A regional civil-protection authority searches for missing people and watches floods and forest fires from the air. It will tender for a portable flying-wing reconnaissance drone that takes off and lands vertically.

1. Volume: 150 aircraft a year, called off in lots.
2. Flight: 60 minutes, including 3 minutes of hover, covering at least 50 km.
3. Take-off mass: at most 6.5 kg, ready to fly.
4. In use it stands wholly on our existing landing pads, 1.8 m square.
5. Transport: no item longer than 900 mm when packed in a car. One person makes it ready in 5 minutes without tools.
6. Camera: steady picture, tenfold zoom, view all round and straight down. Live video from 15 km on our licensed 1.4 GHz band.
7. Ground: standing, everything except the legs clears 60 mm of grass. It must take a touchdown at 1 m/s with the rotors still carrying the weight, and some sideways drift.
8. Weather: -10 to 60 °C, and showers.
9. Safety: the crew can make all drives dead from outside, with the hand at least 150 mm from any rotor disc. The battery is changed with the aircraft dead.
10. Spares are bought in later lots. Any replacement wing part must fit any aircraft of the contract without adjustment.
11. Crews will pick it up by one wing. Nothing may come apart under its own weight.
12. Price: middle of the market. Endurance comes before price, but wear parts should be cheap to replace.

The maker should be a small aircraft or instrument builder with milling, turning, sheet-metal work, laser and router cutting, polymer printing, sheet forming and electronics assembly, and with suppliers for castings, mouldings, springs, composite profiles, motors and batteries.

The designer's answer:

**What the hour costs in energy**

I design for 5.5 kg, or 54 N. Three minutes of hover at 1,030 W take 52 Wh, and 57 minutes of cruise at 230 W take 219 Wh. The total is about 270 Wh.

A six-cell 15 Ah pack (22.2 V) holds 333 Wh, so 81% is used. A 12 Ah pack holds 266 Wh. Even with the aircraft 0.3 kg lighter, about 93% of that would be used, which leaves too little reserve. At 70 km/h the cruise covers 66 km. With about 0.6 m² of wing this needs a lift coefficient of 54 / (0.5 × 1.225 × 19.4² × 0.6) = 0.39, well short of stall.

The other load cases are:
- 32 N full thrust at each rotor
- a 3 g pull-up
- a drifting landing with 172 N on the nose leg and 32 N on each rear leg

**How many rotors, and which one tilts**

| Layout | Result |
|---|---|
| Four lift rotors and a cruise motor | Two more motors, controllers and propellers add 2 × 259 g, while leaving out the tilt unit saves only about 200 g. Four idle rotors drag in cruise |
| Tail-sitter | No tilt mechanism, but the camera points at the sky during take-off and the wing stands up in the wind |
| Two tilting front rotors, fixed tail rotor | Two mechanisms, both in removable panels, and an idle tail rotor in cruise |
| **Two fixed front rotors, tilting tail rotor** | One mechanism, in the centre section; the tail rotor works throughout |

I take the last. The price is that hover is lost if any one rotor fails. A reserve motor, controller and propeller at each station would add 3 × 259 g. That breaks the 6.5 kg limit from an estimated 5.8 kg, and even from 5.5 kg about 99% of the pack would be used, as power grows with mass to the power of 1.5, so the flight controller confines hover to a zone kept clear of people, and stops the other rotors if one fails there; the zone's height and radius have to be worked out.

The front rotors stand 966 mm apart and 442 mm ahead of the tail rotor. With the centre of mass 128 mm behind the front pair, the tail carries 54 × 128 / 442 = 16 N and each front rotor 19 N. At full thrust the front pair therefore gives 1.67 times its hover thrust.

**Splitting the wing for the car**

The span is 1,600 mm, which leaves 100 mm of pad at each tip. The wing parts 222 mm from the middle. The centre section packs at 788 mm, with the tail rotor down and its blade across.

Screwed root plates would need tools. Each panel instead slides onto two carbon tubes, 20 × 18 and 10 × 8 mm, and a sprung plate drops into a grooved pin.

- Bending: a rear-leg load with the leg drifting inward puts 19.7 N m on the joint. The large tube alone, with a section modulus of 270 mm³, sees 73 MPa.
- Twist: rotor thrust acts 159 mm ahead of the main tube, giving 5.1 N m. The rear-leg load acts 404 mm behind it and gives more, 11.6 N m. The tubes are 103 mm apart, so this is a couple of 112 N. One tube could not resist it.
- Interchange: all sleeves are bonded on one jig, with 0.1 mm of play, and the root sockets float.

**The tail: two axes through one thrust line**

The motor's thrust line crosses both tilt axes, so thrust puts no moment on the servos. They carry mainly weight and gyroscopic moments. Propeller and bell have about 2.3 × 10⁻⁴ kg m² of inertia.

| Axis | Needed | Available |
|---|---|---|
| Rotors | about 0.4 N m in hover, 0.7 at full thrust | 0.55 rated, 0.8 peak |
| Tail tilt, 0 to 90° | 0.2 N m of weight in cruise; 1.5 N m while the side axis turns at 400°/s | 1 rated, 3 peak |
| Side tilt, ±20° | 1.1 N m while the tail tilts at 300°/s | 0.7 rated, 2.2 peak |
| Elevons | about 0.15 N m at 70 km/h, with a hinge coefficient of 0.3 | 0.25 rated, 0.75 peak |
| Camera roll and pitch | 0.012 N m if 0.25 kg is 5 mm off balance | 0.05 rated, 0.12 peak |
| Camera pan | vertical axis, no weight moment | 0.1 rated, 0.2 peak |

The tilt servo works through a parallelogram link on 14 mm cranks. They stand at 45° to the link at both ends of travel, so the lever never falls below 9.9 mm. At peak torque the link carries 300 N, or 25 MPa at its eyes.

Each tilt bearing, 4 × 9 mm, takes 16 N of full thrust with the motor upright. At 20° of side tilt one of them takes about 21 N, and there are 11 N along the axis. The link adds far more: at peak torque about 240 N on the nearer bearing, which is above the usual static rating for this size, about 225 N. The servo's peak torque must be limited, or a larger bearing fitted, and the result tested. In hover the side tilt gives up to 16 × sin 20° × 0.314 m = 1.7 N m of yaw.

**Front booms**

Each motor hangs 143 mm ahead of the leading edge on a 16 × 14 mm carbon tube. Full thrust bends it with 4.6 N m, or 28 MPa. A key in the wing socket clocks the tube, and the motor leads run inside it.

**Legs, grass and the camera**

The nose leg has 25 mm of travel, from 46 to 160 N, and stores 2.6 J. Its share of the aircraft, 3.7 kg at 1 m/s, brings 1.85 J.

The rear legs are hollow fins under the wing tips, without springs. Side load stresses the fin's box spar to about 7 MPa at mid-height.

The camera hangs on four isolators of 7.5 N/mm. With 0.45 kg this gives 41 Hz, well below the rotors' 117 Hz at 7,000 rpm. Pan is endless through a slip ring.

**What 150 a year asks of each material**

| Pieces | Material | Process and what it asks |
|---|---|---|
| Centre and panel skins | ASA, 0.7 mm | Formed and routed. The parting plane runs through the leading edge; panel skins lie tilted 3° in their moulds for draft |
| Bulkheads, ribs, spars, decks | Plywood, 3 mm | Laser cut, varnished; 3.15 mm slots locate the frame |
| Covers, legs, blocks, sockets, housings | PA12 | Powder printed; no tooling for a few hundred of each |
| Motor mounts, fork, yoke, cradle | 6061-T6 | Milled, anodised; internal corners have cutter radii |
| Gimbal plate and tilt link; gimbal arms | 6061-T6 | Laser cut; milled |
| Latch plates and pins, air probe | Stainless steel | Laser cut; turned |
| Elevon trailing strips | Spruce | Sawn to a bevel |
| Battery tray; root gaskets | PC; foam | Routed; laser cut |
| Joiners, sleeves, booms, spar caps | Carbon | Bought profiles |

A hand-laid laminate would be stiffer than ASA, but 900 skins a year would each need laying up. A square metre of this sheet weighs 0.75 kg. The frame and carbon profiles carry the main loads. The shells are bonded at 50 °C, so the skins are taut below that.

**Power, leads and the stop button**

Motors, servos, battery, camera and radio are bought. Each root connector has two 40 A contacts per pole for a 44 A peak. The tail's leads cross both pivots in a slack loop, and the tray's leads have service loops so that they can be plugged outside the hatch.

A latching button under the right wing root works the main switch. Two crossed dipoles lie under the upper skin, so that each covers the other's nulls.

**Closing it up, and opening it again**

1. Slot the centre frame together and screw on the finished tail unit.
2. Bond the frame into the upper skin, then close with the lower skin.
3. Build the panels the same way. Booms, elevons and leads go in before the lower skin.
4. Fit the wing servos, controllers, covers, legs, gimbal and boards.
5. Push on the panels, load the battery, and fit the propellers last.

Battery and boards are reached through a belly hatch with two thumb screws. The wing servos, the tilt servo and the controllers are reached through covers of their own.

**Check against the brief**

| Need | Verdict |
|---|---|
| 60 min, 50 km | Met by calculation at 5.5 kg, 66 km; at 5.8 kg about 88% of the pack would be used. To be tested, above all with a battery at -10 °C |
| 6.5 kg | Met at the 5.5 kg design mass. Estimated group masses add up to 5.8 kg; to be weighed |
| 1.8 m pad | Met: 1.6 m |
| 900 mm | Met: 788 mm for the centre section; a panel with its fin measures about 865 mm over its longest diagonal |
| 5 minutes, no tools | No tools needed, as the propellers stay on for transport; time to be tested |
| Camera | Zoom and downward view met. All-round view missed: the 17 mm leg, 92 mm behind the pan axis, hides about 11° aft, and near the horizon each tip fin hides about 5°. Question to the authority: is it enough that a turn of the aircraft uncovers these angles? Steadiness to be tested |
| 15 km video | To be tested |
| 60 mm grass | Met standing with the tail rotor in its hover position: 73 mm with the camera rolled 45°. Tilting the tail on the ground would bring a blade down to about 50 mm, so the flight controller locks it in its hover position while the aircraft stands. Full leg travel leaves about 44 mm under the camera |
| 1 m/s touchdown | The nose spring takes the energy by calculation, at about 138 N. A load case of 120 N would miss that; the 172 N case covers the spring's 160 N at full travel and 0.4 times as much across it from drift. The leg's mounting, which may have to become heavier for this, sideways drift and the unsprung fins are to be tested. Each fin's share, 0.9 kg, brings 0.45 J, which the 32 N case covers only if wing and fin give about 31 mm; their real give and load have to be worked out first |
| Temperature, showers | 60 °C missed: the shells are bonded at 50 °C, and ASA may slacken above that. They must be bonded above 60 °C, which the model doesn't have yet; how far above, and the stronger pull on frame and glue at -10 °C, have to be worked out. Heat, cold and showers are to be tested: boards are coated, but the cooling slots are open |
| Stop, 150 mm | Not shown for every hand: the button's middle is 210 mm from the nearest disc, so a hand may reach 60 mm past it. To be tried with gloves on; if that is too little, the button must move inboard. Battery change: met, as the released button holds the main switch open and the drives dead |
| Interchangeable wings | Provided for by the jig; to be tested |
| Lifting by one wing | 54 N gives at most 98 MPa in the latch plate, about half its yield strength; glued joints to be tested |
| 150 a year | Processes suit it |
| Price | Not costed; the aircraft and its wear parts must both be priced before we tender |

Two more points need flight tests. The elevon linkage has 0.6° of play, and the static margin, estimated at 6% of the mean chord, depends on where the battery sits.

**Still open**

Release waits for the bonding temperature, the pull it puts on frame and glue at -10 °C, the size of the hover zone, the load on the rear legs, the tilt bearings and all the tests named above. The prices and the authority's answer on the hidden angles are needed before we tender.

design.py (build123d, millimetres) builds the pieces and their assembly, and ends with product, the parts list, where each made piece names the folder of its shop programs. Its other words: bodies: what moves as one, the first standing still; joins: how the copies of a body hold; joints: a tree, each at 0 in the pose drawn; stops: copies that meet at the end of a range; loops: pins that close a linkage; springs: their two ends; cables: drawn only; order: each copy with the way it comes from, and how far; show: about six seconds of the product at work; yearly: how many are made in a year; spec: the ratings, loads, sizes and flows of such a product; drives: what moves each axis; balances: it walks, flies, swims or balances. Part 1 of 4:

FILE: design.py
"""Portable VTOL flying wing: two fixed lift rotors, a vectoring tail rotor, two elevons and a camera gimbal.

x runs along the right wing and y forward. Heights count from the chord plane, where the skins part.
"""
import math
from bisect import bisect
from functools import cache

from build123d import *


# ---- Outer shape
HALF_SPAN = 800
NOSE_Y, TAIL_Y = 403, -343
STANCE = 239.5  # chord plane above the floor
JOINT_X, JOINT_GAP = 222, 1.6
ROOT_X, PANEL_X = JOINT_X - JOINT_GAP / 2, JOINT_X + JOINT_GAP / 2
LEAD_Y, LEAD_SWEEP = 154, 31.5  # leading edge at the joint
TRAIL_Y, TRAIL_SWEEP = -232, 22.4
WEDGE = 0.1  # slope of the flat rear part of the upper surface
CROWN = 0.68  # share of the chord that is curved
UNDER = 0.7  # depth of the lower surface against the upper one
TIP_X, TIP_RAKE, TIP_END = 694, 126, 801  # the leading edge curves back from TIP_X, by TIP_RAKE at TIP_END
TIP_ROUND = 48  # the section closes over this last stretch of span
CUSP_X, CUSP_SLOPE, CUSP_EASE = 165, 1.8, 90  # the trailing edge runs back into the tail
BODY_HALF, WIDEST_Y = 76, 200
# y, half width, height over half width, fullness, size of the blend into the wing, belly depth over height
BODY = [
    (TAIL_Y, 30.5, 1.37, 1.17, 20, 0.30),
    (-320, 35, 1.30, 1.0, 21, 0.34),
    (-270, 39.5, 1.24, 0.75, 24, 0.45),
    (-150, 46, 1.15, 0.5, 38, 0.84),
    (-50, 56, 1.00, 0.2, 52, 1.05),
    (50, 67, 0.87, 0.0, 59, 1.10),
    (WIDEST_Y, BODY_HALF, 0.77, 0.0, 62, 1.08),
    (275, 73.5, 0.74, 0.0, 62, 0.99),
    (320, 67, 0.71, 0.0, 58, 0.92),
    (362, 48.5, 0.71, 0.0, 52, 0.90),
    (385, 29.5, 0.73, 0.0, 49, 0.90),
    (NOSE_Y, 0, 0.75, 0.0, 46, 0.90),
]
CENTRE_STATIONS = [0, 9, 18, 27, 35, 43, 50, 56, 61, 65, 68.5, 71.5, 74, 76.5, 79, 82, 85.5, 90, 96, 104, 113,
                   *(ROOT_X - 9 * k for k in range(11, -1, -1))]
TIP_STATIONS = [TIP_X + (HALF_SPAN - TIP_X) * math.sin(math.radians(5 * k)) / math.sin(math.radians(80)) for k in range(17)]
WALL = 0.7
EDGE = WALL + 0.01  # height of each skin at the trailing edge
SEAM = 0.05  # half of the glue line between two skins
BOND = 0.15  # thickened epoxy between a skin and its frame
NOSE_STRIP, NOSE_LAP, NOSE_REACH = 0.9, 9, 5  # bonding strip inside the leading edge: wall, height on each skin, greatest depth
RIB_NOSE = 10  # the ribs end behind it
MOULD_TILT = 3  # the panel skins lie tilted in their moulds, which gives the leading edge its draft

# ---- Centre frame
PLY, SLOT = 3, 3.15
TAB, NUT_HOLE = 16, 4.2
LAP_Z = 2  # where crossing webs are halved
BAY_HALF = 42
LONGERON_X, MID_RIB_X, CENTRE_RIB_X = BAY_HALF + PLY / 2, 130, ROOT_X - PLY / 2
FRONT_WALL_Y, MAIN_WALL_Y, REAR_WALL_Y, TAIL_WALL_Y = 243, -43, -150, -256.5
TAIL_FACE_Y = TAIL_WALL_Y - PLY / 2
CREASE_X = 49.5  # the rear bulkhead is relieved where body and wing meet
KEEL_X, KEEL_BOTTOM, KEEL_TABS_Z = -4.5, -2, (10, 38)
NOSE_DECK_Z, SENSOR_DECK_Z, RAIL_Z, POWER_DECK_Z = -20, 15, 24, 26  # undersides
DECK_TABS_Y, RAIL_TABS_Y, POWER_TAB_X = (275, 315), (70, 195), 20
JOINERS = {"main": (20, -22, 3), "rear": (10, -125, 1.5)}  # diameter, y, z
JOINER_NOSE, JOINER_SPIGOT = 8, 6  # the cone in each end of a joiner
HATCH_Y, HATCH_LENGTH, HATCH_CORNER, COVER_GAP = 29, 340, 12, 0.4
HATCH_SEATS, HATCH_BOSS = [(0, 191, -58), (0, -133, -42.5)], 7.5
TAIL_COVER, TAIL_COVER_Y, TAIL_COVER_GRIP = (68, 94), -203, 5  # over the tilt servo
TAIL_COVER_SEATS = [(0, -167, -35.7), (0, -239.5, -21.5)]
LEG_Y, LEG_TOP, LEG_PAD, LEG_HOLES, LEG_FLANGE, FOOT = 220, -65, (42, 28, 8), (29, 15), 5, 3
LEG_LENGTH, LEG_THICK, LEG_BORE, LEG_ROOF = 141, 17, 12.6, 3
LEG_STROKE, LEG_DOWEL_Z, DOWEL_D = 25, -105, 3
LEG_SPRING = (12, 1.8, 76)  # diameter, wire, fitted length: 46 N, which just carries the standing aircraft, to 160 N
LEG_BEAM = (9, -14)  # thickness and top of the beam that ties the leg to the longerons
LEG_TIE = (12, -37, 3, 10)  # a second tie, behind the leg and round the battery: width, top and thickness of its cheeks, inside radius
FRONT_WINDOW = (66, 84, 16, [(0, 2)])

# ---- Air probe
PROBE_D, PROBE_BORE, PROBE_LENGTH, PROBE_TIP_Y = 4, 2, 54, 445
PROBE_NOSE = (2.6, 4)  # diameter at the tip, length of the taper
STATIC_BORE, STATIC_DEPTH, STATIC_HOLE, STATIC_AT = 3, 37, 1, 20  # the jacket round the pitot tube, and its cross hole
PITOT = (1.9, 1.4, 78)  # outside, bore, length
BARB_Y, BARB_ANGLE, BARB_LENGTH = PROBE_TIP_Y - PROBE_LENGTH - 2, 40, 16  # static outlet of the probe block

# ---- Battery and avionics
BATTERY, BATTERY_Y = (75, 190, 65), 137  # between the leg block's beam and the stops on the hatch
BATTERY_STOP_X, BATTERY_STOP_Z, BATTERY_PLAY = 24, -36, 1
PULL_LOOP = (34, 17, 15)
BATTERY_BOW = [(BATTERY_Y - BATTERY[1] / 2, 13), (29, -10), (11, -28)]  # y, z: its leads hang in a bow that lets the plug be drawn
TRAY, TRAY_Y, PAD = (83, 178, 2), 124, 3
TRAY_Z = RAIL_Z - TRAY[2]
TRAY_SCREWS = [(x, y) for x in (36, -36) for y in (59, 180)]
STRAPS_Y, STRAP_WIDTH, STRAP_SLOT_X = (75, 160), 20, 26  # both lie open under the hatch
PAD_SIZE, PADS_Y = (46, 27), (*STRAPS_Y, 198)  # one under each strap, so that the straps do not bend the tray
ISOLATOR, ISOLATOR_STUD = 12, 5
FLIGHT_BOARD, FLIGHT_HOLES, FLIGHT_Y = (56, 70), (46, 60), 75
POWER_BOARD, POWER_HOLES, POWER_Y, STANDOFF = (78, 72), (68, 62), -82, 8
BOARD, BOARD_CORNER = 1.6, 3
RADIO, RADIO_HOLES, RADIO_Y, RADIO_SPACER = (48, 70, 16), (38, 60), 149, 2  # the front strap passes under it
RECEIVER_Y, AIRSPEED_Y, SENSOR_HOLES = 282, 320, 24
CONTROLLER, CONTROLLER_HOLES = (24, 50, 10), 58  # speed controllers and the servo regulator
TAIL_CONTROLLER, TAIL_CONTROLLER_SLOPE = (13, -26), 10  # x and z on the tail cover
ANTENNA, ANTENNA_AT, ANTENNA_ANGLE = (90, 14, 1), (175, 75), -45  # the two lie crossed, so that each covers the other's nulls
MOTOR_LEAD, BATTERY_LEAD = 3.6, 6.5  # 14 and 8 AWG silicone wire
INLET_Z, INLET_HOLES, INLET_BODY, INLET_FLANGE = -33, 36, (26, 13), 3  # QS8 panel socket
STOP_AT, STOP_Z, STOP_BOSS = (105, 175), -21.5, 18  # the stop button, under the wing root, 200 from the nearest rotor disc
STOP_THREAD, STOP_GRIP, STOP_LENGTH, STOP_TRAVEL = 12, 8, 22, 2.5
STOP_NUT, STOP_THREADED = (14, 2), 12  # across flats and height of its panel nut; length of its thread
# Where the leads land, in each board's coordinates. The battery's pads: plus, minus
BATTERY_PADS, BATTERY_PAD_HOLE = ((-7, 31), (7, 31)), 4.4
POWER_PLUGS = {"flight": (-0.6, -30), "radio": (13, -30), "gimbal": (-13, -30), "stop": (12, 1.5),
               "right": (33, -14), "left": (-33, -14), "tail": (33, 15), "regulator": (21.5, 31)}
FLIGHT_PLUGS = {"power": (-1.6, -30), "right": (23, -19), "left": (-23, -19), "tail": (23, -7.5), "regulator": (-23, -5.4),
                "second regulator": (12.3, -30.5), "tilt": (23, 5.5), "side": (-23, 9.4),
                "receiver": (-11, 30), "airspeed": (2, 30), "radio": (13, 30), "gimbal": (23.5, 20.5)}

# ---- Wing joint
LATCH_X, LATCH_Y, LATCH_Z = 214, 15, 3
LATCH_PIN_D, LATCH_TRAVEL, LATCH_PLATE, LATCH_DOWEL_Z = 8, 2.5, 1.5, -10
LATCH_SPRING_Z, LATCH_SPRING, LATCH_BUTTON_Z = 5, 10.5, -17
SPRING_D, SPRING_WIRE = 5, 0.5
# The latch pin, from the middle of its groove. Cone: tip diameter, tip, end; groove and collar: diameter, width or place
LATCH_CONE, LATCH_GROOVE, LATCH_COLLAR, LATCH_STUD = (3, 8, 2.5), (4, 2), (12, ROOT_X - LATCH_X), 10
PLUG_Y, PLUG_Z = -81, 2
PLUG_HOLES, PLUG_FACE, PLUG_BACK, PLUG_CUTOUT = 47.04, (53, 12.5), (41.3, 10.7), (42.5, 11.8)  # D-sub 9W4, shell B to DIN 41652
PLUG_WINDOW, PLUG_HOUSING = (58, 13.6), 6
GASKET, GASKET_WIDTH = 2.4, 3.5  # 3/32 inch sheet, squeezed by a third in the joint's gap
PLUG_FLANGE, PLUG_RECESS = 0.8, PLY + BOND  # mated, the flanges stand 6.3 apart

# ---- Elevon. In the hinge frame u runs outward along the hinge, and v forward
HINGE_X, ELEVON_LENGTH, ELEVON_CHORD, ELEVON_GAP = 351, 430, 70, 2.4
ELEVON_UP, ELEVON_DOWN = 22, 28
ELEVON_SHEET, ELEVON_NOSE, ELEVON_HEIGHT = 0.5, -0.5, 12.3
STRIP, STRIP_WIDTH = 0.3, 22
HORN_U, HORN_PIN, HORN_WIDTH = 170, (2, 10.5), 3
EDGE_STRIP_V = (-56, -67)  # closes the elevon's box at the trailing edge
SKIN_END_V = {1: 2.7, -1: 0.5}  # where the upper and the lower skin end ahead of the hinge
ELEVON_RIBS_U = (ELEVON_GAP / 2 + PLY / 2, HORN_U, 300, ELEVON_LENGTH - ELEVON_GAP / 2 - PLY / 2)

# ---- Front rotors
ROTOR_X, ROTOR_Y, MOUNT_TOP = 483, 137, 11
BOOM_D, BOOM_LENGTH, BOOM_STOP = 16, 240, 24  # the boom ends BOOM_STOP behind the motor's axis
BOOM_SEAT, BOOM_COLLAR = BOOM_D + 0.2, 18  # room for the tube's tolerance and the glue; the lip in the leading edge
BOOM_KEY = (4, 6)  # width and depth of the notch that clocks the boom in the wing
MOUNT_D, MOUNT_PLATE, MOUNT_NECK, MOUNT_BLOCK, MOUNT_BOTTOM = 41, 5, 20, (22, 43), -12
MOUNT_CORNER, MOUNT_BLEND = 3, 5
WIRE_WAY, WIRE_Z = (12, 5.5, 2.7), 3  # the leads lie side by side, level with the motor's foot
CROSS_BOLTS, CROSS_BOLT_Z = (29, 39), -2.5
LEAD_IN = 0.4
MOTOR_D, MOTOR_LENGTH, MOTOR_PCD, PROP_SEAT, MOTOR_SHAFT = 42, 44, 25, 63, 86
PROP_D, PROP_PITCH, TAIL_PROP_D, TAIL_PROP_PITCH, PROP_HUB = 340, 150, 320, 265, 10
PROP_ANGLES = {"right": -37.2, "left": 35.2, "tail": -11.7}
BLADE = [(0.04, 5, -5), (0.1, 7, -6.5), (0.2, 11, -13), (0.33, 13, -18.5), (0.5, 13, -17), (0.68, 11.5, -12), (0.85, 8.5, -8),
         (0.96, 6, -5.5), (1, 3, -4.5)]  # share of the radius, leading edge, trailing edge
TAIL_BLADE = [(0.04, 4.5, -4.5), (0.1, 5.5, -5.5), (0.2, 8, -9), (0.37, 11, -15.5), (0.5, 11, -15), (0.68, 9.5, -10), (0.85, 7, -5.5),
              (0.96, 4.5, -4), (1, 0, -4)]

# ---- Panel frame
SPAR_V, REAR_WEB_V = 106, 15
CAP_WIDTH, CAP_THICK, CAP_LENGTH = 10, 1, {1: 525, -1: 550}  # carbon caps on the spar; the lower one bridges all its slots
STRINGERS_V, STRINGER_DEPTH = {"front": 150, "rear": 62}, 4  # they halve the upper skin's bays beyond the joiners
SOCKET_WIDTH, SOCKET_Y, SOCKET_NOSE = 21, (-36, -134), 22
ROOT_RIB_X, JOINER_RIB_X = PANEL_X + PLY / 2, 380
BOOM_RIBS_X = (ROTOR_X - (SOCKET_WIDTH + PLY) / 2, ROTOR_X + (SOCKET_WIDTH + PLY) / 2)
# x of each rib, and its windows from y to y
PANEL_RIBS = {
    ROOT_RIB_X: [],  # closed against rain
    300: [(45, 85), (-3, 37), (-65, -41), (-113, -84), (-190, -139)],
    JOINER_RIB_X: [(-3, 35), (-96, -41), (-195, -139)],
    BOOM_RIBS_X[0]: [(-114, -56), (-215, -155)],
    BOOM_RIBS_X[1]: [(-114, -56), (-225, -165)],
    645: [(-205, -135), (-285, -227)],
    715: [(-232, -207)],
}
TIP_RIB_X = max(PANEL_RIBS)
NOSE_STRIPS = {"centre": (9, ROOT_X - PLY - 1), "inner": (PANEL_X + PLY + 4, BOOM_RIBS_X[0] - 2), "outer": (BOOM_RIBS_X[1] + 4, 780)}  # from x to x
SERVO_DECK_U, SERVO_DECK_Z, SERVO_DECK_TABS_U = (179, 263), 3.5, (200, 245)
WING_SERVO_V, WING_SERVO_Z = 52, SERVO_DECK_Z - 5
WING_SERVO_LUGS = [(26, -12), (26, 26)]
WING_CONTROLLER = (234, 64)
COVER_AT, COVER = (210, 63.5), (106, 74, 6)
COVER_POSTS = [(u, v) for u in (185, 256) for v in (34, 95)]
ROD_D, ROD_OFFSET, ROD_BEND, ROD_END = 2, 5, 3, 4.5
ROD_EYE = ROD_D + 0.05  # horn and servo arm are reamed: 0.6 degrees of play at the elevon

# ---- Tip fins
FIN_X, FIN_SCREWS, FIN_GRIP, FIN_BOSS = 790.5, [(-289, 6), (-405, 4)], 11, 7  # screws: y, height of the seat
BRACE_REACH, BRACE_Z, BRACE_WIDTH, BRACE_DEPTH, BRACE_GRIP = 24, -12, 9, 18, 5  # a third screw, inboard, takes side loads
BRACE_AT = (FIN_X - BRACE_REACH, FIN_SCREWS[0][0])
FIN_RIB = 7  # depth of the rib that closes its top
FIN = [(0, -272, -462, 11), (-STANCE, -402, -450, 7)]  # z, leading edge, trailing edge, thickness
FIN_SPAR = [(40, 1.8), (10, 1.1)]  # box spar in its nose, from the brace to the foot: width and wall at the top and at the foot
FIN_SUMP = 20  # spar and web end this far above the foot, so that all cells drain

# ---- Tail vectoring unit
TILT_Y, TILT_Z, SIDE_DROP = -305, 11, 28  # in cruise the side axis lies in the hood's mouth, and the motor swings behind it
TILT_RANGE, SIDE_RANGE = 90, 20
FORK_INSIDE, FORK_ARM, FORK_BASE, FORK_Z, FORK_EYE = 21, 4, 4, (-22, 5), 8
FORK_REACH = TAIL_FACE_Y - TILT_Y
FORK_SCREWS = [(x, z) for x in (16, -16) for z in (-18, -7)]  # a driver reaches them from behind, past the yoke
YOKE_HALF, YOKE_Y, YOKE_TOP, YOKE_STEP_Z, YOKE_POCKET = 13, (-19, 8), 14, -SIDE_DROP - 4, (16, 38, 21.5)
YOKE_STOP = 14.4  # depth of its lower corners under the side axis; the cradle's floor meets them at 24.5 degrees
YOKE_END = 8  # half width of its lower end
SIDE_SERVO, SIDE_SERVO_Z, SIDE_SERVO_HOLES = (15, 30, 36), 10 - SIDE_DROP, 44
CRADLE_Y, CRADLE_ARM, CRADLE_HALF, CRADLE_DROP, CRADLE_BASE, CRADLE_EYE = (-20, 22), 3, 13, 22, 3.5, 9.5
DISC_PCD, CRADLE_SINK = 13, 1.5  # the motor screws are sunk, clear of the yoke
INSIDE_R, FORK_R, POCKET_R = 4, 2, 3.5  # milled roots and pocket corners
BEARING_D, BEARING_BORE, BEARING_WIDTH = 9, 4, 4  # F684
BEARING_SEAT = BEARING_D + 0.02  # for retaining compound
PIVOT_SPACER = FORK_INSIDE + FORK_ARM + 1 - BEARING_WIDTH - YOKE_HALF
SPACER_D, SPACER_BORE = 5.8, BEARING_BORE + 0.1
CRANK, CRANK_ANGLE, LINK_LENGTH, LINK_SHEET = 14, 45, 100, 3
LINK_WIDTH, LINK_EYE = 8, 4
CRANK_PIN = (-CRANK * math.sin(math.radians(CRANK_ANGLE)), CRANK * math.cos(math.radians(CRANK_ANGLE)))
TILT_SERVO_LUGS = [(10 + y, z) for y in (24, -24) for z in (5, -5)]  # standard servo, 48 x 10

# ---- Camera gimbal
GIMBAL_Y, GIMBAL_PLATE_D, GIMBAL_PLATE, ISOLATOR_PITCH = 312, 72, 2, 42
PAN_MOTOR, AXIS_MOTOR, GIMBAL_PCD = (40, 24), (35, 22), 22  # diameter, length
PAN_TOP = NOSE_DECK_Z - ISOLATOR - GIMBAL_PLATE
ARM, ARM_WIDTH, ARM_DROP, ARM_BACK, ARM_BORE = 4, 26, 60, 67, 8
CAMERA_Z = PAN_TOP - PAN_MOTOR[1] - ARM_DROP
BALL_R, BALL_WALL, BALL_FLAT, BALL_FACE, BALL_X = 39, 1.5, 28, 34, -14  # the ball sits off centre to balance the pitch motor
# End stops that spare the leads: a dowel meets the roll arm's edges at 50 degrees, and one meets two lugs on the ball at 95
STOP_R, STOP_DOWELS, STOP_LUG, STOP_LUG_ANGLE = 22.5, {"pan": 28, "roll": 24}, 5, 105
CAMERA_HALF, CAMERA_SCREWS, LID_SCREW_Z, WINDOW_D = 18, [(-16, 0), (4, 0)], 26.5, 30


# ======== The outer surface

def tan(degrees):
    return math.tan(math.radians(degrees))


def curve(xs, ys):
    """The natural cubic spline through a column of sizes, as a function."""
    steps = [b - a for a, b in zip(xs, xs[1:])]
    rates = [(b - a) / h for a, b, h in zip(ys, ys[1:], steps)]
    bend = [0.0] * len(xs)
    for _ in range(40):
        for i in range(1, len(xs) - 1):
            bend[i] = (6 * (rates[i] - rates[i - 1]) - steps[i - 1] * bend[i - 1] - steps[i] * bend[i + 1]) / (2 * (steps[i - 1] + steps[i]))

    def value(x):
        i = min(max(bisect(xs, x) - 1, 0), len(steps) - 1)
        t = (x - xs[i]) / steps[i]
        return ys[i] + t * (ys[i + 1] - ys[i]) - t * (1 - t) * ((2 - t) * bend[i] + (1 + t) * bend[i + 1]) * steps[i] ** 2 / 6

    return value


body_y, body_half, *body_columns = zip(*BODY)
half_squared = curve(body_y, [w * w for w in body_half])
aspect, fullness, blend, belly = (curve(body_y, column) for column in body_columns)
drawn_in = curve([0, BODY_HALF / 2, BODY_HALF, 110, 170, ROOT_X], [0, 0.5, 1, 1.15, 0.6, 0])  # how far each section follows the narrowing body


def lead(x):
    out = max(abs(x) - TIP_X, 0) / (TIP_END - TIP_X)
    return LEAD_Y - (abs(x) - JOINT_X) * tan(LEAD_SWEEP) - TIP_RAKE * (1 - math.sqrt(max(1 - out * out, 0)))


def trail(x):
    cusp = CUSP_SLOPE * (math.hypot(max(CUSP_X - abs(x), 0), CUSP_EASE) - CUSP_EASE)
    return TRAIL_Y - (abs(x) - JOINT_X) * tan(TRAIL_SWEEP) - cusp


def crown(x, y):
    """0 at the wing's leading edge, 1 where its flat rear part begins."""
    return 1 - max(1 - (lead(x) - y) / (CROWN * (lead(x) - trail(x))), 0) ** 3


def height_squared(x, y):
    """Wing and body, blended into one surface. Negative ahead of the outline."""
    closing = max(1 - (max(abs(x) - HALF_SPAN + TIP_ROUND, 0) / TIP_ROUND) ** 3, 0)
    wing = (WEDGE * max(y - trail(x), 0) * closing) ** 2 * crown(x, y)
    if abs(x) > CUSP_X:
        return wing
    body = aspect(y) ** 2 * (half_squared(y) - x * x) * (1 + max(fullness(y), 0) * (x / 40) ** 2)
    size = blend(y) ** 2
    return max(wing, body) + max(1 - abs(wing - body) / size, 0) ** 3 * size / 6


def height(x, y, side):
    """Distance of the outer surface from the chord plane: side 1 above, -1 below."""
    share = 1 if side > 0 else UNDER + (belly(max(y, TAIL_Y)) - UNDER) * math.exp(-((x / BODY_HALF) ** 4))
    return SEAM + share * math.sqrt(max(height_squared(x, y), 0)) + EDGE * max(crown(x, y), 0)


def border(within, inside, outside):
    """Where within() stops being true, between a value inside and one outside."""
    for _ in range(30):
        middle = (inside + outside) / 2
        inside, outside = (middle, outside) if within(middle) else (inside, middle)
    return inside


def front(x):
    """The outline's y at x, round the nose and along the leading edge."""
    return border(lambda y: height_squared(x, y) > 0, lead(x) - 1, NOSE_Y + 1) if abs(x) < CUSP_X else lead(x)


def normal(x, y, side):
    step = math.copysign(1e-5, x)
    z = height(x, y, side)
    return Vector((height(x - step, y, side) - z) / step, (height(x, y - abs(step), side) - z) / abs(step), side).normalized()


def inner(x, y, side, depth=WALL + BOND):
    """The z of the surface that lies a depth under the outer one. By default: of what is bonded inside a skin."""
    n = normal(x, y, side)
    downhill = math.atan2(n.Y, n.X)
    lean = math.degrees(math.acos(abs(n.Z)))
    ball = [(depth * math.sin(math.radians(a)), depth * math.cos(math.radians(a))) for a in ([lean] if lean < 20 else range(20, 91, 5))]
    return side * min(height(x + r * math.cos(downhill), y + r * math.sin(downhill), side) - h for r, h in ball)


def floor_inside(x, y):
    return inner(x, y, -1)


def roof_inside(x, y):
    return inner(x, y, 1)


def spread(first, last, count):
    """Places from first to last, close together at first, where a section curves most."""
    return [first + (last - first) * (math.hypot(k / count, 0.4) - 0.4) / (math.hypot(1, 0.4) - 0.4) for k in range(count + 1)]


def centre_section(station, side, depth):
    """A section of the centre part, from the leading edge aft. Its line follows the body as that narrows."""
    points = []
    for k, y in enumerate(spread(front(station), TAIL_Y - 3, 40)):
        x = station - math.copysign(1, station) * (BODY_HALF - math.sqrt(half_squared(min(y, WIDEST_Y)))) * drawn_in(abs(station))
        n = normal(x, y - (0 if k else 0.001), side)
        if k == 0:
            n = Vector(n.X, n.Y, 0).normalized()
        if abs(station) == ROOT_X:
            n = Vector(0, n.Y, n.Z) / (n.Y**2 + n.Z**2)
        points.append(Vector(x, y, side * (height(x, y, side) if k else SEAM)) - n * depth)
    return points


def panel_section(x, side, depth):
    """The aerofoil at x, from the leading edge aft."""
    first = border(lambda y: side * inner(x, y, side, depth) > SEAM + 0.01, lead(x) - 15, lead(x)) if depth else lead(x)
    return [Vector(x, y, side * (max(side * inner(x, y, side, depth), SEAM + 0.0005 * k) if k else SEAM))
            for k, y in enumerate(spread(first, trail(x), 20))]


def spline(points):
    return Edge.make_spline([Vector(p) for p in points], parameters=list(range(len(points))))


def band(a, b):
    """The closed outline between two rows of points that run the same way."""
    return Wire([spline(a), Edge.make_line(a[-1], b[-1]), spline(b[::-1]), Edge.make_line(b[0], a[0])])


@cache
def centre_shell(side, outer=0.0, deep=WALL):
    stations = [-x for x in CENTRE_STATIONS[:0:-1]] + CENTRE_STATIONS
    return Solid.make_loft([band(centre_section(x, side, outer), centre_section(x, side, deep)) for x in stations])


@cache
def panel_shell(side):
    straight, tip = (Solid.make_loft([band(panel_section(x, side, 0), panel_section(x, side, WALL)) for x in stations])
                     for stations in ([PANEL_X, TIP_X], TIP_STATIONS))
    return straight.fuse(tip, glue=True)


# ======== Places

X, Y, Z = Vector(1, 0, 0), Vector(0, 1, 0), Vector(0, 0, 1)
CUT = Mode.SUBTRACT


def seat(point, way):
    """A place whose z points along way."""
    return Plane(Vector(point), z_dir=way).location


def mirrored(place, across="x"):
    """The same place on the left side, for a piece that is symmetric across its own x, y or z."""
    plane = Plane(place)
    origin, x, z = (Vector(-v.X, v.Y, v.Z) for v in (plane.origin, plane.x_dir, plane.z_dir))
    return Plane(origin, x_dir=-x if across == "x" else x, z_dir=-z if across == "z" else z).location


def both(*places, across="x"):
    return [*places, *(mirrored(place, across) for place in places)]


def corners(size, y=0):
    return [(a * size[0] / 2, y + b * size[1] / 2) for a in (1, -1) for b in (1, -1)]


def on_circle(diameter):
    return corners((diameter / math.sqrt(2),) * 2)


def rib_at(x):
    return Plane.YZ.offset(x).location


def wall_at(y):
    return Plane.XZ.offset(-y).location


def wedge(v, side):
    """The outer surface's z near the hinge."""
    return side * (SEAM + EDGE + (1 if side > 0 else UNDER) * HINGE_SLOPE * (v + ELEVON_CHORD))


HINGE_SLOPE = WEDGE / math.cos(math.radians(TRAIL_SWEEP))
HINGE = Pos(HINGE_X, trail(HINGE_X) + ELEVON_CHORD * HINGE_SLOPE / WEDGE) * Rot(0, 0, -TRAIL_SWEEP)
# On the hinge line, along the lower skin
ELEVON = HINGE * Pos(0, 0, wedge(0, -1) + WALL + STRIP / 2 + 0.02) * Rot(-math.degrees(math.atan(UNDER * HINGE_SLOPE)), 0, 0)
ELEVON_SLOPE = (ELEVON_HEIGHT - ELEVON_SHEET + 0.1) / (ELEVON_CHORD + ELEVON_NOSE)
ELEVON_TOP = Pos(0, ELEVON_NOSE, ELEVON_HEIGHT) * Rot(math.degrees(math.atan(ELEVON_SLOPE)), 0, 0)
FAIRING = HINGE * Pos(HORN_U, SKIN_END_V[1], wedge(SKIN_END_V[1], 1) + 0.02) * Rot(math.degrees(math.atan(HINGE_SLOPE)), 0, 0)
WING_SERVO = HINGE * Pos(HORN_U, WING_SERVO_V, WING_SERVO_Z)
HORN_EYE = (HINGE.inverse() * ELEVON * Pos(HORN_U, *HORN_PIN)).position
HORN_ARM = HORN_EYE - (HINGE.inverse() * ELEVON * Pos(HORN_U, 0, 0)).position  # the servo's arm lies parallel to it
ROD_RUN = Vector(HORN_U, WING_SERVO_V, WING_SERVO_Z) + HORN_ARM - HORN_EYE
SERVO_ARM = WING_SERVO * Rot(math.degrees(math.atan2(HORN_ARM.Z, HORN_ARM.Y)), 0, 0)
PUSHROD = HINGE * Pos(HORN_EYE) * Rot(math.degrees(math.atan2(ROD_RUN.Z, ROD_RUN.Y)), 0, 0)
LATCH = Pos(LATCH_X, LATCH_Y, LATCH_Z)
TILT = Pos(0, TILT_Y, TILT_Z)
CRADLE = TILT * Pos(0, 0, -SIDE_DROP)
TILT_SERVO = TILT * Pos(0, LINK_LENGTH, 0)
MOTORS = {"right": Pos(ROTOR_X, ROTOR_Y, MOUNT_TOP - MOUNT_PLATE), "left": Pos(-ROTOR_X, ROTOR_Y, MOUNT_TOP - MOUNT_PLATE),
          "tail": CRADLE * Pos(0, 0, -CRADLE_DROP)}
BEARINGS = [*both(TILT * seat((FORK_INSIDE + FORK_ARM, 0, 0), X)), CRADLE * seat((0, CRADLE_Y[0] - CRADLE_ARM, 0), -Y)]
GIMBAL = Pos(0, GIMBAL_Y, CAMERA_Z)
BALL = GIMBAL * Pos(BALL_X, 0, 0)
PAN = seat((0, GIMBAL_Y, PAN_TOP), Z)
ROLL = GIMBAL * seat((0, -ARM_BACK, 0), -Y)
PITCH = BALL * seat((BALL_FLAT + AXIS_MOTOR[1], 0, 0), X)
WING_ESC = HINGE * Pos(*WING_CONTROLLER, SERVO_DECK_Z) * Rot(0, 180, 0)
TAIL_ESC = Pos(TAIL_CONTROLLER[0], TAIL_COVER_Y, TAIL_CONTROLLER[1]) * Rot(-TAIL_CONTROLLER_SLOPE, 0, 0)
EARS = [(0, CONTROLLER_HOLES / 2), (0, -CONTROLLER_HOLES / 2)]
PLUG_EARS = [(PLUG_HOLES / 2, 0), (-PLUG_HOLES / 2, 0)]
INLET_EARS = [(INLET_HOLES / 2, 0), (-INLET_HOLES / 2, 0)]
WING_PLUG = Plane((PANEL_X + PLUG_RECESS, PLUG_Y, PLUG_Z), x_dir=Y, z_dir=X).location
WING_SOCKET = Plane((ROOT_X - PLUG_RECESS, PLUG_Y, PLUG_Z), x_dir=Y, z_dir=-X).location
INLET = wall_at(MAIN_WALL_Y - PLY / 2) * Pos(0, INLET_Z) * Rot(180, 0, 0)
FLIGHT = Pos(0, FLIGHT_Y, RAIL_Z + ISOLATOR)
POWER = Pos(0, POWER_Y, POWER_DECK_Z - STANDOFF) * Rot(180, 0, 0)  # its parts face the hatch
LEG = Pos(0, LEG_Y, LEG_TOP)
STOP = seat((*STOP_AT, STOP_Z), -Z)
BARB = Pos(0, BARB_Y) * Rot(90 - BARB_ANGLE, 0, 0)
AERIAL = Plane((*ANTENNA_AT, inner(*ANTENNA_AT, 1, WALL + 0.3)), X - normal(*ANTENNA_AT, 1) * normal(*ANTENNA_AT, 1).X,
               normal(*ANTENNA_AT, 1)).location * Rot(0, 0, ANTENNA_ANGLE)


def plan(u, v):
    """x and y of a point of the hinge frame."""
    point = (HINGE * Pos(u, v)).position
    return point.X, point.Y


def along_span(x, v):
    """u and y where the line at v crosses x."""
    u = (x - plan(0, v)[0]) * HINGE_SLOPE / WEDGE
    return u, plan(u, v)[1]


def cap_ends(side):
    first = along_span(PANEL_X + PLY + 2.5, SPAR_V)[0]
    return first, first + CAP_LENGTH[side]


def cap_at(side):
    """At u = 0 on the line of a spar cap, leaning as the skin does."""
    lean = sum(inner(*plan(u, SPAR_V + 0.5), side) - inner(*plan(u, SPAR_V - 0.5), side) for u in cap_ends(side)) / 2
    return HINGE * Pos(0, SPAR_V, inner(*plan(cap_ends(side)[0], SPAR_V), side)) * Rot(90 + math.degrees(math.atan(lean)), 0, 0)


# ======== Features that many pieces share

def discs(d, points, plane=Plane.XY):
    """A sketch of equal circles, for bosses and holes."""
    with BuildSketch(plane) as sketch:
        with Locations(*points):
            Circle(d / 2)
    return sketch.sketch


def disc(d, plane=Plane.XY):
    return discs(d, [(0, 0)], plane)


def oblongs(width, length, radius=0, points=((0, 0),), plane=Plane.XY):
    with BuildSketch(plane) as sketch:
        with Locations(*points):
            RectangleRounded(width, length, radius) if radius else Rectangle(width, length)
    return sketch.sketch


def outline(points, radius=0, plane=Plane.XY):
    """A polygon; a third number in a corner is that corner's own radius."""
    flat = [p[:2] for p in points]
    turn = sum(a[0] * b[1] - a[1] * b[0] for a, b in zip(flat, flat[1:] + flat[:1]))
    with BuildSketch(plane) as sketch:
        Polygon(*(flat if turn > 0 else flat[::-1]), align=None)
        for x, y, *own in points:
            if r := own[0] if own else radius:
                fillet(sketch.vertices().sort_by_distance((x, y, 0))[0], r)
    return sketch.sketch


def half_section(*points):
    """(radius, z) round a turned shape."""
    return outline(points, plane=Plane.XZ)


def lug(a, b, radius, plane):
    """An arm that tapers from the base a-b (counter-clockwise) to an eye about the origin."""
    touch = [math.atan2(p[1], p[0]) + way * math.acos(radius / math.hypot(*p)) for p, way in ((b, 1), (a, -1))]
    with BuildSketch(plane) as sketch:
        Polygon(a, b, *((radius * math.cos(t), radius * math.sin(t)) for t in touch), align=None)
        Circle(radius)
    return sketch.sketch


def hexagon(flats, z):
    with BuildSketch(Plane.XY.offset(z)) as sketch:
        RegularPolygon(flats / 2, 6, major_radius=False)
    return sketch.sketch


def mouths(piece, d):
    """The round edges of that diameter."""
    return piece.edges().filter_by(GeomType.CIRCLE).filter_by(lambda edge: math.isclose(edge.radius, d / 2))


def level(z):
    return Plane.XY.offset(z)


def side_plane(x):
    """Sketched in (y, z); extrudes toward +x."""
    return Plane.YZ.offset(x)


def end_plane(y):
    """Sketched in (x, z); extrudes toward -y."""
    return Plane.XZ.offset(-y)


def evenly(first, last, count):
    return [first + (last - first) * k / count for k in range(count + 1)]


def slab(xs, ys, low, high):
    """A loft between the surfaces low(x, y) and high(x, y), for pieces that lie against a skin. ys(x) gives a section's places."""
    return Solid.make_loft([band(*([Vector(x, y, z(x, y)) for y in ys(x)] for z in (low, high))) for x in xs])


# ======== Skins, covers and legs

def tube_notch(x, d, side):
    """Where a tube along y leaves through the leading edge."""
    r = d / 2 + 0.3
    deep = front(x) - border(lambda y: side * inner(x, y, side, WALL) > r, front(x) - 30, front(x))
    if d < BOOM_D:
        return oblongs(2 * r, 20, 1.6, [(x, front(x) - deep + 9.6)])
    return outline([(x - r, front(x) + 16), (x - r, front(x - r) - 0.5 * deep, 2), (x, front(x) - 1.3 * deep, 5),
                    (x + r, front(x + r) - 0.5 * deep - 1, 2), (x + r, front(x) + 16)])


def behind_centre():
    """What is trimmed off behind the centre section: along the trailing edge, into the tail and round the hood."""
    cusp = [(x, trail(x)) for x in evenly(CUSP_X, 54, 8)]
    hood = [(math.sqrt(half_squared(y)) + 2.5, y) for y in evenly(-284, TAIL_Y, 4)]
    with BuildSketch() as sketch:
        with BuildLine():
            Spline(*cusp, (46, -268), *hood)
            Polyline(hood[-1], (0, TAIL_Y), (0, TAIL_Y - 30), (ROOT_X + 20, TAIL_Y - 30), (ROOT_X + 20, trail(ROOT_X + 20)), cusp[0])
        make_face()
        mirror(about=Plane.YZ)
    return sketch.sketch


def centre_cutouts(side):
    with BuildSketch() as sketch:
        add(behind_centre())
        add(tube_notch(0, PROBE_D, side))
        if side < 0:
            add(oblongs(200, 100, 0, [(0, TAIL_FACE_Y - 50)]))
            add(oblongs(2 * BAY_HALF, HATCH_LENGTH, HATCH_CORNER, [(0, HATCH_Y)]))
            add(oblongs(*TAIL_COVER, HATCH_CORNER, [(0, TAIL_COVER_Y)]))
            add(oblongs(LEG_PAD[0] + 0.6, LEG_PAD[1] + 0.6, LEG_PAD[2], [(0, LEG_Y)]))
            add(discs(GIMBAL_PLATE_D + 4, [(0, GIMBAL_Y)]))
            add(discs(9, [(LATCH_X, LATCH_Y), (-LATCH_X, LATCH_Y)]))
            add(discs(STOP_BOSS + 0.6, [STOP_AT]))
    return sketch.sketch


def panel_cutouts(side):
    u0, u1, v = -ELEVON_GAP / 2, ELEVON_LENGTH + ELEVON_GAP / 2, SKIN_END_V[side]
    with BuildSketch() as sketch:
        add(outline([(u0, -ELEVON_CHORD - 12), (u1, -ELEVON_CHORD - 12), (u1, v, 2.2), (u0, v, 2.2)], plane=Plane(HINGE)))
        if side > 0:
            add(oblongs(9.6, 14, 3, [(HORN_U, v)], Plane(HINGE)))
        else:
            add(oblongs(*COVER, [COVER_AT], Plane(HINGE)))
            add(discs(BRACE_WIDTH + 0.6, [BRACE_AT]))
        add(tube_notch(ROTOR_X, BOOM_COLLAR, side))
        add(discs(FIN_BOSS + 0.4, [(FIN_X, y) for y, _ in FIN_SCREWS]))
    return sketch.sketch


def make_centre_skin(side):
    with BuildPart() as skin:
        add(centre_shell(side))
        extrude(centre_cutouts(side), 80, both=True, mode=CUT)
    return skin.part


@cache
def trimmed_panel(side):
    with BuildPart() as skin:
        add(panel_shell(side))
        extrude(panel_cutouts(side), 40, both=True, mode=CUT)
    return skin.part


def handed(piece, hand):
    """The right-hand piece as it is (1), or its mirror image (-1)."""
    with BuildPart() as other:
        add(piece)
        if hand < 0:
            mirror(about=Plane.YZ, mode=Mode.REPLACE)
    return other.part


def make_panel_skin(side, hand):
    with BuildPart() as skin:
        add(trimmed_panel(side), rotation=(side * MOULD_TILT, 0, 0))
    return handed(skin.part, hand)


def nose_section(x, depth):
    """Square across the leading edge at x, from the upper skin round to the lower one."""
    edge = Vector(x, front(x))
    outward = Vector(front(x - 0.1) - front(x + 0.1), 0.2).normalized()
    reach = border(lambda s: height(*tuple(edge - outward * s)[:2], 1) < NOSE_LAP, 0, NOSE_REACH)

    def point(share, side):
        p = edge - outward * reach * share**2
        n = normal(p.X, p.Y, side)
        n = outward * n.dot(outward) + Z * n.Z
        return p + Z * side * height(p.X, p.Y, side) - n * depth / n.dot(n)

    shares = evenly(0.25, 1, 3)
    return [*(point(share, 1) for share in shares[::-1]), edge - outward * depth, *(point(share, -1) for share in shares)]


def make_nose_strip(which, hand):
    """Both skins are lapped onto it where they meet in the leading edge"""
    first, last = NOSE_STRIPS[which]
    stations = sorted({first, last, *(x for x in [*CENTRE_STATIONS, *range(TIP_X, ROTOR_X, -10), *TIP_STATIONS] if first + 4 < x < last - 4)})
    with BuildPart() as strip:
        add(Solid.make_loft([band(nose_section(x, WALL + BOND), nose_section(x, WALL + BOND + NOSE_STRIP)) for x in stations]))
    return handed(strip.part, hand)


def belly_cover(opening, middle, seats):
    """Flush in the belly, with a stiffening lip and two screw bosses."""
    width, length = (size - 2 * COVER_GAP for size in opening)
    xs, ys = evenly(-opening[0] / 2 - 1, opening[0] / 2 + 1, 14), lambda x: evenly(middle + length / 2 + 2, middle - length / 2 - 2, 12)
    with BuildPart() as hollow:
        add(slab(xs, ys, lambda x, y: inner(x, y, -1, 1), lambda x, y: 0))
        extrude(oblongs(width - 2.4, length - 2.4, HATCH_CORNER - 1.6, [(0, middle)]), -80, mode=Mode.INTERSECT)
    with BuildPart() as cover:
        add(slab(xs, ys, lambda x, y: -height(x, y, -1), lambda x, y: inner(x, y, -1, 3)))
        extrude(oblongs(width, length, HATCH_CORNER - COVER_GAP, [(0, middle)]), -80, mode=Mode.INTERSECT)
        add(hollow.part, mode=CUT)
        for x, y, z in seats:
            extrude(discs(11, [(x, y)], level(z)), -HATCH_BOSS)
            extrude(discs(3.6, [(x, y)], level(z)), -HATCH_BOSS - 2, mode=CUT)
    return cover.part


def make_hatch():
    """Over battery and boards; its two ribs stop the battery from sliding aft"""
    face = BATTERY_Y - BATTERY[1] / 2 - BATTERY_PLAY
    foot = [(y, inner(BATTERY_STOP_X + 1, y, -1, 0.1)) for y in evenly(face - 50, face, 2)]
    with BuildPart() as hatch:
        add(belly_cover((2 * BAY_HALF, HATCH_LENGTH), HATCH_Y, HATCH_SEATS))
        for s in (1, -1):
            extrude(outline([*foot, (face, BATTERY_STOP_Z - 4), (face - 2, BATTERY_STOP_Z), (face - 8, BATTERY_STOP_Z)],
                            plane=side_plane(s * BATTERY_STOP_X)), 0.8, both=True)
    return hatch.part


def make_tail_cover():
    """Carries the tail's speed controller and the regulator, over the slots where the cooling air leaves.
    With it off, a short key reaches the link pin and the tilt servo's screws"""
    with BuildPart() as cover:
        add(belly_cover(TAIL_COVER, TAIL_COVER_Y, TAIL_COVER_SEATS))
        for x, y, z in TAIL_COVER_SEATS:
            extrude(discs(6.6, [(x, y)], level(z - TAIL_COVER_GRIP)), -HATCH_BOSS, mode=CUT)
        for place in both(TAIL_ESC):
            with BuildPart():
                extrude(discs(8, EARS, Plane(place)), -12)
                add(slab(evenly(-20, 20, 6), lambda x: evenly(TAIL_COVER_Y + 40, TAIL_COVER_Y - 40, 4), lambda x, y: inner(x, y, -1, 0.5),
                         lambda x, y: 0), mode=Mode.INTERSECT)
            extrude(discs(4, EARS, Plane(place)), -6.5, mode=CUT)
        extrude(oblongs(3, 36, 1.4, [(x, TAIL_COVER_Y) for x in evenly(-20, 20, 5)]), -80, mode=CUT)
    return cover.part


def make_servo_cover(hand):
    """Flush in the lower skin, on four posts"""
    (u, v), (width, length, corner) = COVER_AT, COVER
    surface = lambda a, b: -height(*plan(a, b), -1)
    with BuildPart() as cover:
        add(slab(evenly(u - width / 2, u + width / 2, 3), lambda a: evenly(v - length / 2, v + length / 2, 4),
                 surface, lambda a, b: surface(a, b) + 1))
        extrude(oblongs(width - 2 * COVER_GAP, length - 2 * COVER_GAP, corner, [COVER_AT]), -30, mode=Mode.INTERSECT)
        for post in COVER_POSTS:
            extrude(discs(8.4, [post], level(SERVO_DECK_Z)), surface(*post) + 0.5 - SERVO_DECK_Z)
        extrude(discs(3.4, COVER_POSTS, level(SERVO_DECK_Z)), -30, mode=CUT)
        extrude(discs(6.2, COVER_POSTS, level(SERVO_DECK_Z - 6)), -30, mode=CUT)
        vents = [(WING_CONTROLLER[0] + a, WING_CONTROLLER[1]) for a in evenly(-9, 9, 3)]  # cool the speed controller and drain the panel
        extrude(oblongs(2.5, 32, 1.2, vents), -30, mode=CUT)
    return handed(cover.part, hand)


def make_horn_fairing():
    """The front half of the blister over the hinge; the elevon's half slides into it."""
    with BuildPart() as fairing:
        add(blister(6.3, 15, 3.6))
        add(blister(5.4, 13, 2.7), mode=CUT)
    return fairing.part


def blister(half_width, length, rise):
    """A quarter of a pointed egg on z = 0, from y = 0 to length."""
    with BuildPart() as egg:
        for share in (0, 0.25, 0.5, 0.7, 0.87, 1):
            size = 1 - 0.8 * share**2.3
            with BuildSketch(end_plane(share * length)):
                with BuildLine():
                    ThreePointArc((-half_width * size, 0), (0, rise * size), (half_width * size, 0))
                    Line((half_width * size, 0), (-half_width * size, 0))
                make_face()
        loft()
    return egg.part


def strut_section(z, first, last, thick, tail=1.6):
    """A streamlined section: round nose, parallel sides, tapered tail."""
    waist = first + 0.72 * (last - first)
    with BuildSketch(level(z)) as sketch:
        with BuildLine():
            ThreePointArc((thick / 2, first - thick / 2), (0, first), (-thick / 2, first - thick / 2))
            for s in (1, -1):
                Line((s * thick / 2, first - thick / 2), (s * thick / 2, waist))
                TangentArc((s * thick / 2, waist), (s * tail / 2, last), tangent=(0, -1))
            Line((tail / 2, last), (-tail / 2, last))
        make_face()
    return sketch.sketch


def make_tip_fin(hand):
    """Hollow fin under the wing tip, which is also a rear leg"""
    (_, first, last, _), (foot_z, foot_first, foot_last, _) = FIN
    sump = foot_z + FIN_SUMP
    ends = [(t, width, wall, [(0, a - width / 2)], level(z)) for (z, a, _, t), (width, wall) in zip(FIN, FIN_SPAR)]
    with BuildPart() as spar:
        loft([oblongs(t, width, 0, *place) for t, width, _, *place in ends])
        loft([oblongs(t - 2 * wall, width - 2 * wall, t / 2 - wall - 0.3, *place) for t, width, wall, *place in ends], mode=CUT)
        extrude(oblongs(20, 2 * (first - BRACE_AT[1]), 0, [(0, first)]), BRACE_Z - BRACE_DEPTH)  # solid ahead of the brace
        split(bisect_by=level(sump))
    with BuildPart() as hollow:
        loft([strut_section(z, a - 1, b + 0.06 * (a - b), t - 1.7, 1) for z, a, b, t in FIN])
        add(spar.part, mode=CUT)
        extrude(oblongs(20, 400, 0, [(0, last)], level(-FIN_RIB)), -1.2, mode=CUT)
        extrude(oblongs(20, 400, 0, [(0, last)], level(foot_z)), 4, mode=CUT)
        for (y, _), depth in zip(FIN_SCREWS, (BRACE_DEPTH + 1, BRACE_GRIP)):
            extrude(oblongs(20, BRACE_WIDTH + 1, 0, [(0, y)]), BRACE_Z - depth, mode=CUT)
        middle, foot_middle = (first + last) / 2, (foot_first + foot_last) / 2
        extrude(outline([(middle, 0), (middle + 0.9, 0), (foot_middle + 5.9, sump), (foot_middle + 5, sump)], plane=Plane.YZ),
                10, both=True, mode=CUT)
    with BuildPart() as fin:
        loft([strut_section(*row) for row in FIN])
        add(hollow.part, mode=CUT)
        add(slab(evenly(-6, 6, 4), lambda x: spread(first + 2, last - 2, 10), lambda x, y: -height(FIN_X + x, min(y, first - 14), -1) - 0.4,
                 lambda x, y: 5), mode=CUT)
        eye = [(-BRACE_REACH, BRACE_AT[1])]
        gusset = [(0, BRACE_Z), (-BRACE_REACH, BRACE_Z), (-BRACE_REACH, BRACE_Z - BRACE_GRIP - 2), (0, BRACE_Z - BRACE_DEPTH)]
        extrude(outline(gusset, plane=end_plane(BRACE_AT[1])), BRACE_WIDTH / 2, both=True)
        extrude(discs(BRACE_WIDTH + 0.6, eye, level(BRACE_Z)), -BRACE_GRIP - 2)
        extrude(discs(3.6, eye, level(BRACE_Z)), -BRACE_DEPTH, mode=CUT)
        extrude(discs(6.6, eye, level(BRACE_Z - BRACE_GRIP)), -BRACE_DEPTH, mode=CUT)
        for y, top in FIN_SCREWS:
            extrude(discs(FIN_BOSS + 0.5, [(0, y)], level(top - FIN_GRIP)), 10, mode=CUT)
            extrude(discs(4, [(0, y)], level(top - FIN_GRIP)), -7.5, mode=CUT)
        extrude(discs(4, [(0, foot_middle)], level(foot_z)), 5, mode=CUT)  # drain
        extrude(discs(5, [(0, first - FIN_SPAR[0][0] + 6), (0, middle + 20), (0, middle - 20)]), -FIN_RIB - 2, mode=CUT)
    return handed(fin.part, hand)

def make_tip_block(hand):
    """Hard point for the fin between the skins. One web lies along the spar, one runs to a flange on the last rib"""
    xs, ys = evenly(FIN_X - 8.5, FIN_X + 4.5, 4), lambda x: spread(-274 - 1.3 * (x - FIN_X + 8.5), FIN_SCREWS[1][0] - 8, 8)
    rib, behind_spar = TIP_RIB_X + PLY / 2, lambda x: along_span(x, SPAR_V - PLY / 2 - 0.05)[1]
    with BuildPart() as block:
        add(slab(xs, ys, floor_inside, roof_inside))
        for gap, stations, places in (
                (0.03, evenly(rib + 1, xs[0] + 1, 10), lambda x: evenly(BRACE_AT[1] + 1, BRACE_AT[1] - 1, 2)),
                (0.05, evenly(rib + 1, xs[0] + 3, 10), lambda x: evenly(behind_spar(x), behind_spar(x) - 2.5, 2)),
                (0, evenly(rib, rib + 2, 1), lambda x: evenly(behind_spar(x) - 1, BRACE_AT[1] - 12, 5))):
            add(slab(stations, places, lambda x, y: floor_inside(x, y) + gap, lambda x, y: roof_inside(x, y) - gap))
        extrude(under_skin(SPAR_V, -1, along_span(rib - 5, SPAR_V)[0], cap_ends(-1)[1] + 1, CAP_THICK + 0.3, 2).moved(HINGE * wall_at(SPAR_V)),
                CAP_WIDTH / 2 + 0.3, both=True, mode=CUT)
        extrude(discs(BRACE_WIDTH, [BRACE_AT], level(BRACE_Z)), 12)
        extrude(discs(4, [BRACE_AT], level(BRACE_Z)), 7.5, mode=CUT)
        for y, top in FIN_SCREWS:
            extrude(discs(FIN_BOSS + 0.6, [(FIN_X, y)], level(1)), 15, mode=CUT)
            extrude(discs(FIN_BOSS, [(FIN_X, y)], level(top)), -FIN_GRIP)
            extrude(discs(3.4, [(FIN_X, y)]), 12, both=True, mode=CUT)
    return handed(block.part, hand)


def make_nose_leg():
    """Strut with a flange, bored for the spring and the plunger"""
    with BuildPart() as leg:
        extrude(oblongs(*LEG_PAD), -LEG_FLANGE)
        loft([strut_section(-LEG_FLANGE, 13.5, -13.5, LEG_THICK + 4, 8), strut_section(-LEG_FLANGE - 6, 11, -13, LEG_THICK, 4),
              strut_section(-LEG_LENGTH, LEG_THICK / 2, -11, LEG_THICK, 4)], ruled=True)
        extrude(disc(LEG_BORE, level(-LEG_ROOF)), -LEG_LENGTH, mode=CUT)
        chamfer(mouths(leg, LEG_BORE).sort_by(Axis.Z)[0], LEAD_IN)
        extrude(disc(5), -LEG_ROOF, mode=CUT)  # vent
        extrude(discs(DOWEL_D + 0.1, [(0, LEG_DOWEL_Z)], Plane.YZ), LEG_THICK, both=True, mode=CUT)
        extrude(discs(3.4, corners(LEG_HOLES)), -LEG_FLANGE, mode=CUT)
    return leg.part


def make_leg_plunger():
    """The dowel in its slot ends the stroke both ways"""
    d, top, bottom = LEG_BORE - 0.4, -LEG_ROOF - LEG_SPRING[2], FOOT - STANCE - LEG_TOP
    with BuildPart() as plunger:
        extrude(disc(d, level(top)), bottom - top)
        chamfer(mouths(plunger, d), LEAD_IN)
        with BuildSketch(Plane.YZ):
            with Locations((0, LEG_DOWEL_Z - LEG_STROKE / 2)):
                SlotOverall(DOWEL_D + LEG_STROKE, DOWEL_D + 0.4, rotation=90)
        extrude(amount=d, both=True, mode=CUT)
    return plunger.part


def make_button_block():
    """Inside the lower skin; it keeps the nut into which the stop button is screwed from outside"""
    x, y = STOP_AT
    with BuildPart() as block:
        add(slab(evenly(x - 17, x + 17, 6), lambda _: evenly(y - 17, y + 17, 6), floor_inside, lambda a, b: floor_inside(a, b) + 1.5))
        extrude(discs(32, [STOP_AT]), -40, mode=Mode.INTERSECT)
        extrude(discs(STOP_BOSS, [STOP_AT], level(STOP_Z)), STOP_GRIP)
        extrude(discs(STOP_BOSS + 2, [STOP_AT], level(STOP_Z + STOP_GRIP)), STOP_NUT[1], both=True)
        extrude(Pos(x, y) * hexagon(STOP_NUT[0] + 0.3, STOP_Z + STOP_GRIP), STOP_NUT[1], mode=CUT)
        extrude(discs(STOP_THREAD + 0.3, [STOP_AT], level(STOP_Z)), STOP_GRIP, mode=CUT)
    return block.part


def make_leg_block():
    """Hard point for the nose leg and the hatch's front screw"""
    _, hatch_y, hatch_z = HATCH_SEATS[0]
    top, hatch_end = hatch_z + 7, HATCH_Y + HATCH_LENGTH / 2
    wall, (beam, beam_top) = FRONT_WALL_Y - PLY / 2, LEG_BEAM
    back, (tie, tie_top, cheek, radius) = hatch_end + 0.5, LEG_TIE
    between = wall - beam - back - tie
    xs, ys = evenly(BOND - BAY_HALF, BAY_HALF - BOND, 10), lambda x: evenly(back, wall, 3)
    with BuildPart() as block:
        add(slab(xs, ys, floor_inside, lambda x, y: beam_top))
        extrude(oblongs(100, 60, 0, [(0, wall - beam - 30)], level(tie_top)), 60, mode=CUT)
        extrude(oblongs(2 * (BAY_HALF - cheek), 60, radius, [(0, top + 30)], end_plane(wall - beam)), 60, mode=CUT)
        extrude(oblongs(40, between, 6, [(s * (LEG_PAD[0] / 2 + 24), wall - beam - between / 2) for s in (1, -1)]), -80, mode=CUT)
        extrude(oblongs(*FRONT_WINDOW, end_plane(wall)), beam, mode=CUT)
        extrude(oblongs(*LEG_PAD, [(0, LEG_Y)], level(LEG_TOP)), top - LEG_TOP - 1)
        extrude(oblongs(14, 20, 5, [(0, hatch_y + 5)], level(hatch_z)), 6.5)
        extrude(discs(4, [(0, hatch_y)], level(hatch_z)), 8, mode=CUT)
        extrude(discs(4, corners(LEG_HOLES, LEG_Y), level(LEG_TOP)), 8, mode=CUT)
        extrude(oblongs(17, 22, 3, [(0, LEG_Y)], level(LEG_TOP + 3)), 20, mode=CUT)
    return block.part


def make_hatch_block():
    """On a bulkhead; takes a screw of the hatch or the tail cover"""
    reach = HATCH_SEATS[1][1] - REAR_WALL_Y - PLY / 2
    with BuildPart() as block:
        extrude(outline([(5, 0), (5, 7), (-6, 7), (2 - reach, 17), (-reach, 17), (-reach, 2), (-6, 0)], plane=Plane.YZ), 6, both=True)
        extrude(disc(4), 7, mode=CUT)
    return block.part


def make_probe_block():
    """Holds the air probe in the nose. The pitot tube runs through it; static pressure leaves by the spigot"""
    with BuildPart() as block:
        add(slab(evenly(-6, 6, 4), lambda x: evenly(NOSE_Y - 4, NOSE_Y - 20, 5), floor_inside, roof_inside))
        extrude(disc(3.4, Plane(BARB)), BARB_LENGTH)
        extrude(disc(PROBE_D + 0.2, end_plane(NOSE_Y)), NOSE_Y - BARB_Y + 2, mode=CUT)
        extrude(disc(PITOT[0] + 0.2, end_plane(NOSE_Y)), 30, mode=CUT)
        extrude(disc(1.6, Plane(BARB)), BARB_LENGTH, mode=CUT)
    return block.part


def make_air_probe():
    """The outer tube of the pitot-static probe. The pitot tube is sealed into its nose."""
    with BuildPart() as probe:
        revolve(half_section((PROBE_BORE / 2, 0), (PROBE_NOSE[0] / 2, 0), (PROBE_D / 2, -PROBE_NOSE[1]), (PROBE_D / 2, -PROBE_LENGTH),
                             (PROBE_BORE / 2, -PROBE_LENGTH)), Axis.Z)
        extrude(disc(STATIC_BORE, level(-PROBE_LENGTH)), STATIC_DEPTH, mode=CUT)
        extrude(discs(STATIC_HOLE, [(0, -STATIC_AT)], Plane.YZ), PROBE_D, both=True, mode=CUT)
    return probe.part


# ======== Plywood frames: all lie flat

def web(place, places):
    """The outline of an upright plate between the skins."""
    def edge(side):
        faces = [[(place * Pos(s, 0, t)).position for t in (PLY / 2, -PLY / 2)] for s in places]
        return [(s, side * min(side * inner(p.X, p.Y, side) for p in pair)) for s, pair in zip(places, faces)]

    top, bottom = edge(1), edge(-1)
    with BuildSketch() as sketch:
        with BuildLine():
            Spline(*top)
            Line(top[-1], bottom[-1])
            Spline(*bottom)
            Line(bottom[0], top[0])
        make_face()
    return sketch.sketch


def windows(place, spans, rim=5):
    """Lightening holes that leave a rim along both skins."""
    def corner(s, side):
        point = (place * Pos(s, 0, 0)).position
        return s, inner(point.X, point.Y, side) - side * rim

    with BuildSketch() as sketch:
        for a, b in spans:
            low = min(corner(s, 1)[1] - corner(s, -1)[1] for s in (a, b))
            add(outline([corner(a, -1), corner(b, -1), corner(b, 1), corner(a, 1)], min(round(0.4 * low), 6)))
    return sketch.sketch


def under_skin(v, side, first, last, depth, proud=0):
    """The side view of a strip that lies inside a skin along the line at v, from u to u."""
    skin = [(u, min(side * inner(*plan(u, v + t), side) for t in (PLY / 2, -PLY / 2))) for u in evenly(first, last, 14)]
    with BuildSketch() as sketch:
        with BuildLine():
            outer, deep = (Spline(*((u, side * (z - d)) for u, z in skin)) for d in (-proud, depth))
            for end in (0, 1):
                Line(outer @ end, deep @ end)
        make_face()
    return sketch.sketch


def laps(places, side, width=SLOT):
    """Halving slots, open toward that side."""
    return oblongs(width, 100, 0, [(s, LAP_Z + side * 50) for s in places])


def plate(shape, *holes):
    with BuildPart() as piece:
        with BuildSketch():
            add(shape)
            for hole in holes:
                add(hole, mode=CUT)
        extrude(amount=PLY / 2, both=True)
    return piece.part


def sleeve_holes():
    return [discs(d + 2.2, [(y, z)]) for d, y, z in JOINERS.values()]


def plug_window():
    return oblongs(*PLUG_WINDOW, 2, [(PLUG_Y, PLUG_Z)])


SKEW_SLOT = PLY * (HINGE_SLOPE / WEDGE + tan(TRAIL_SWEEP)) + 0.2  # where a rib crosses the swept spar
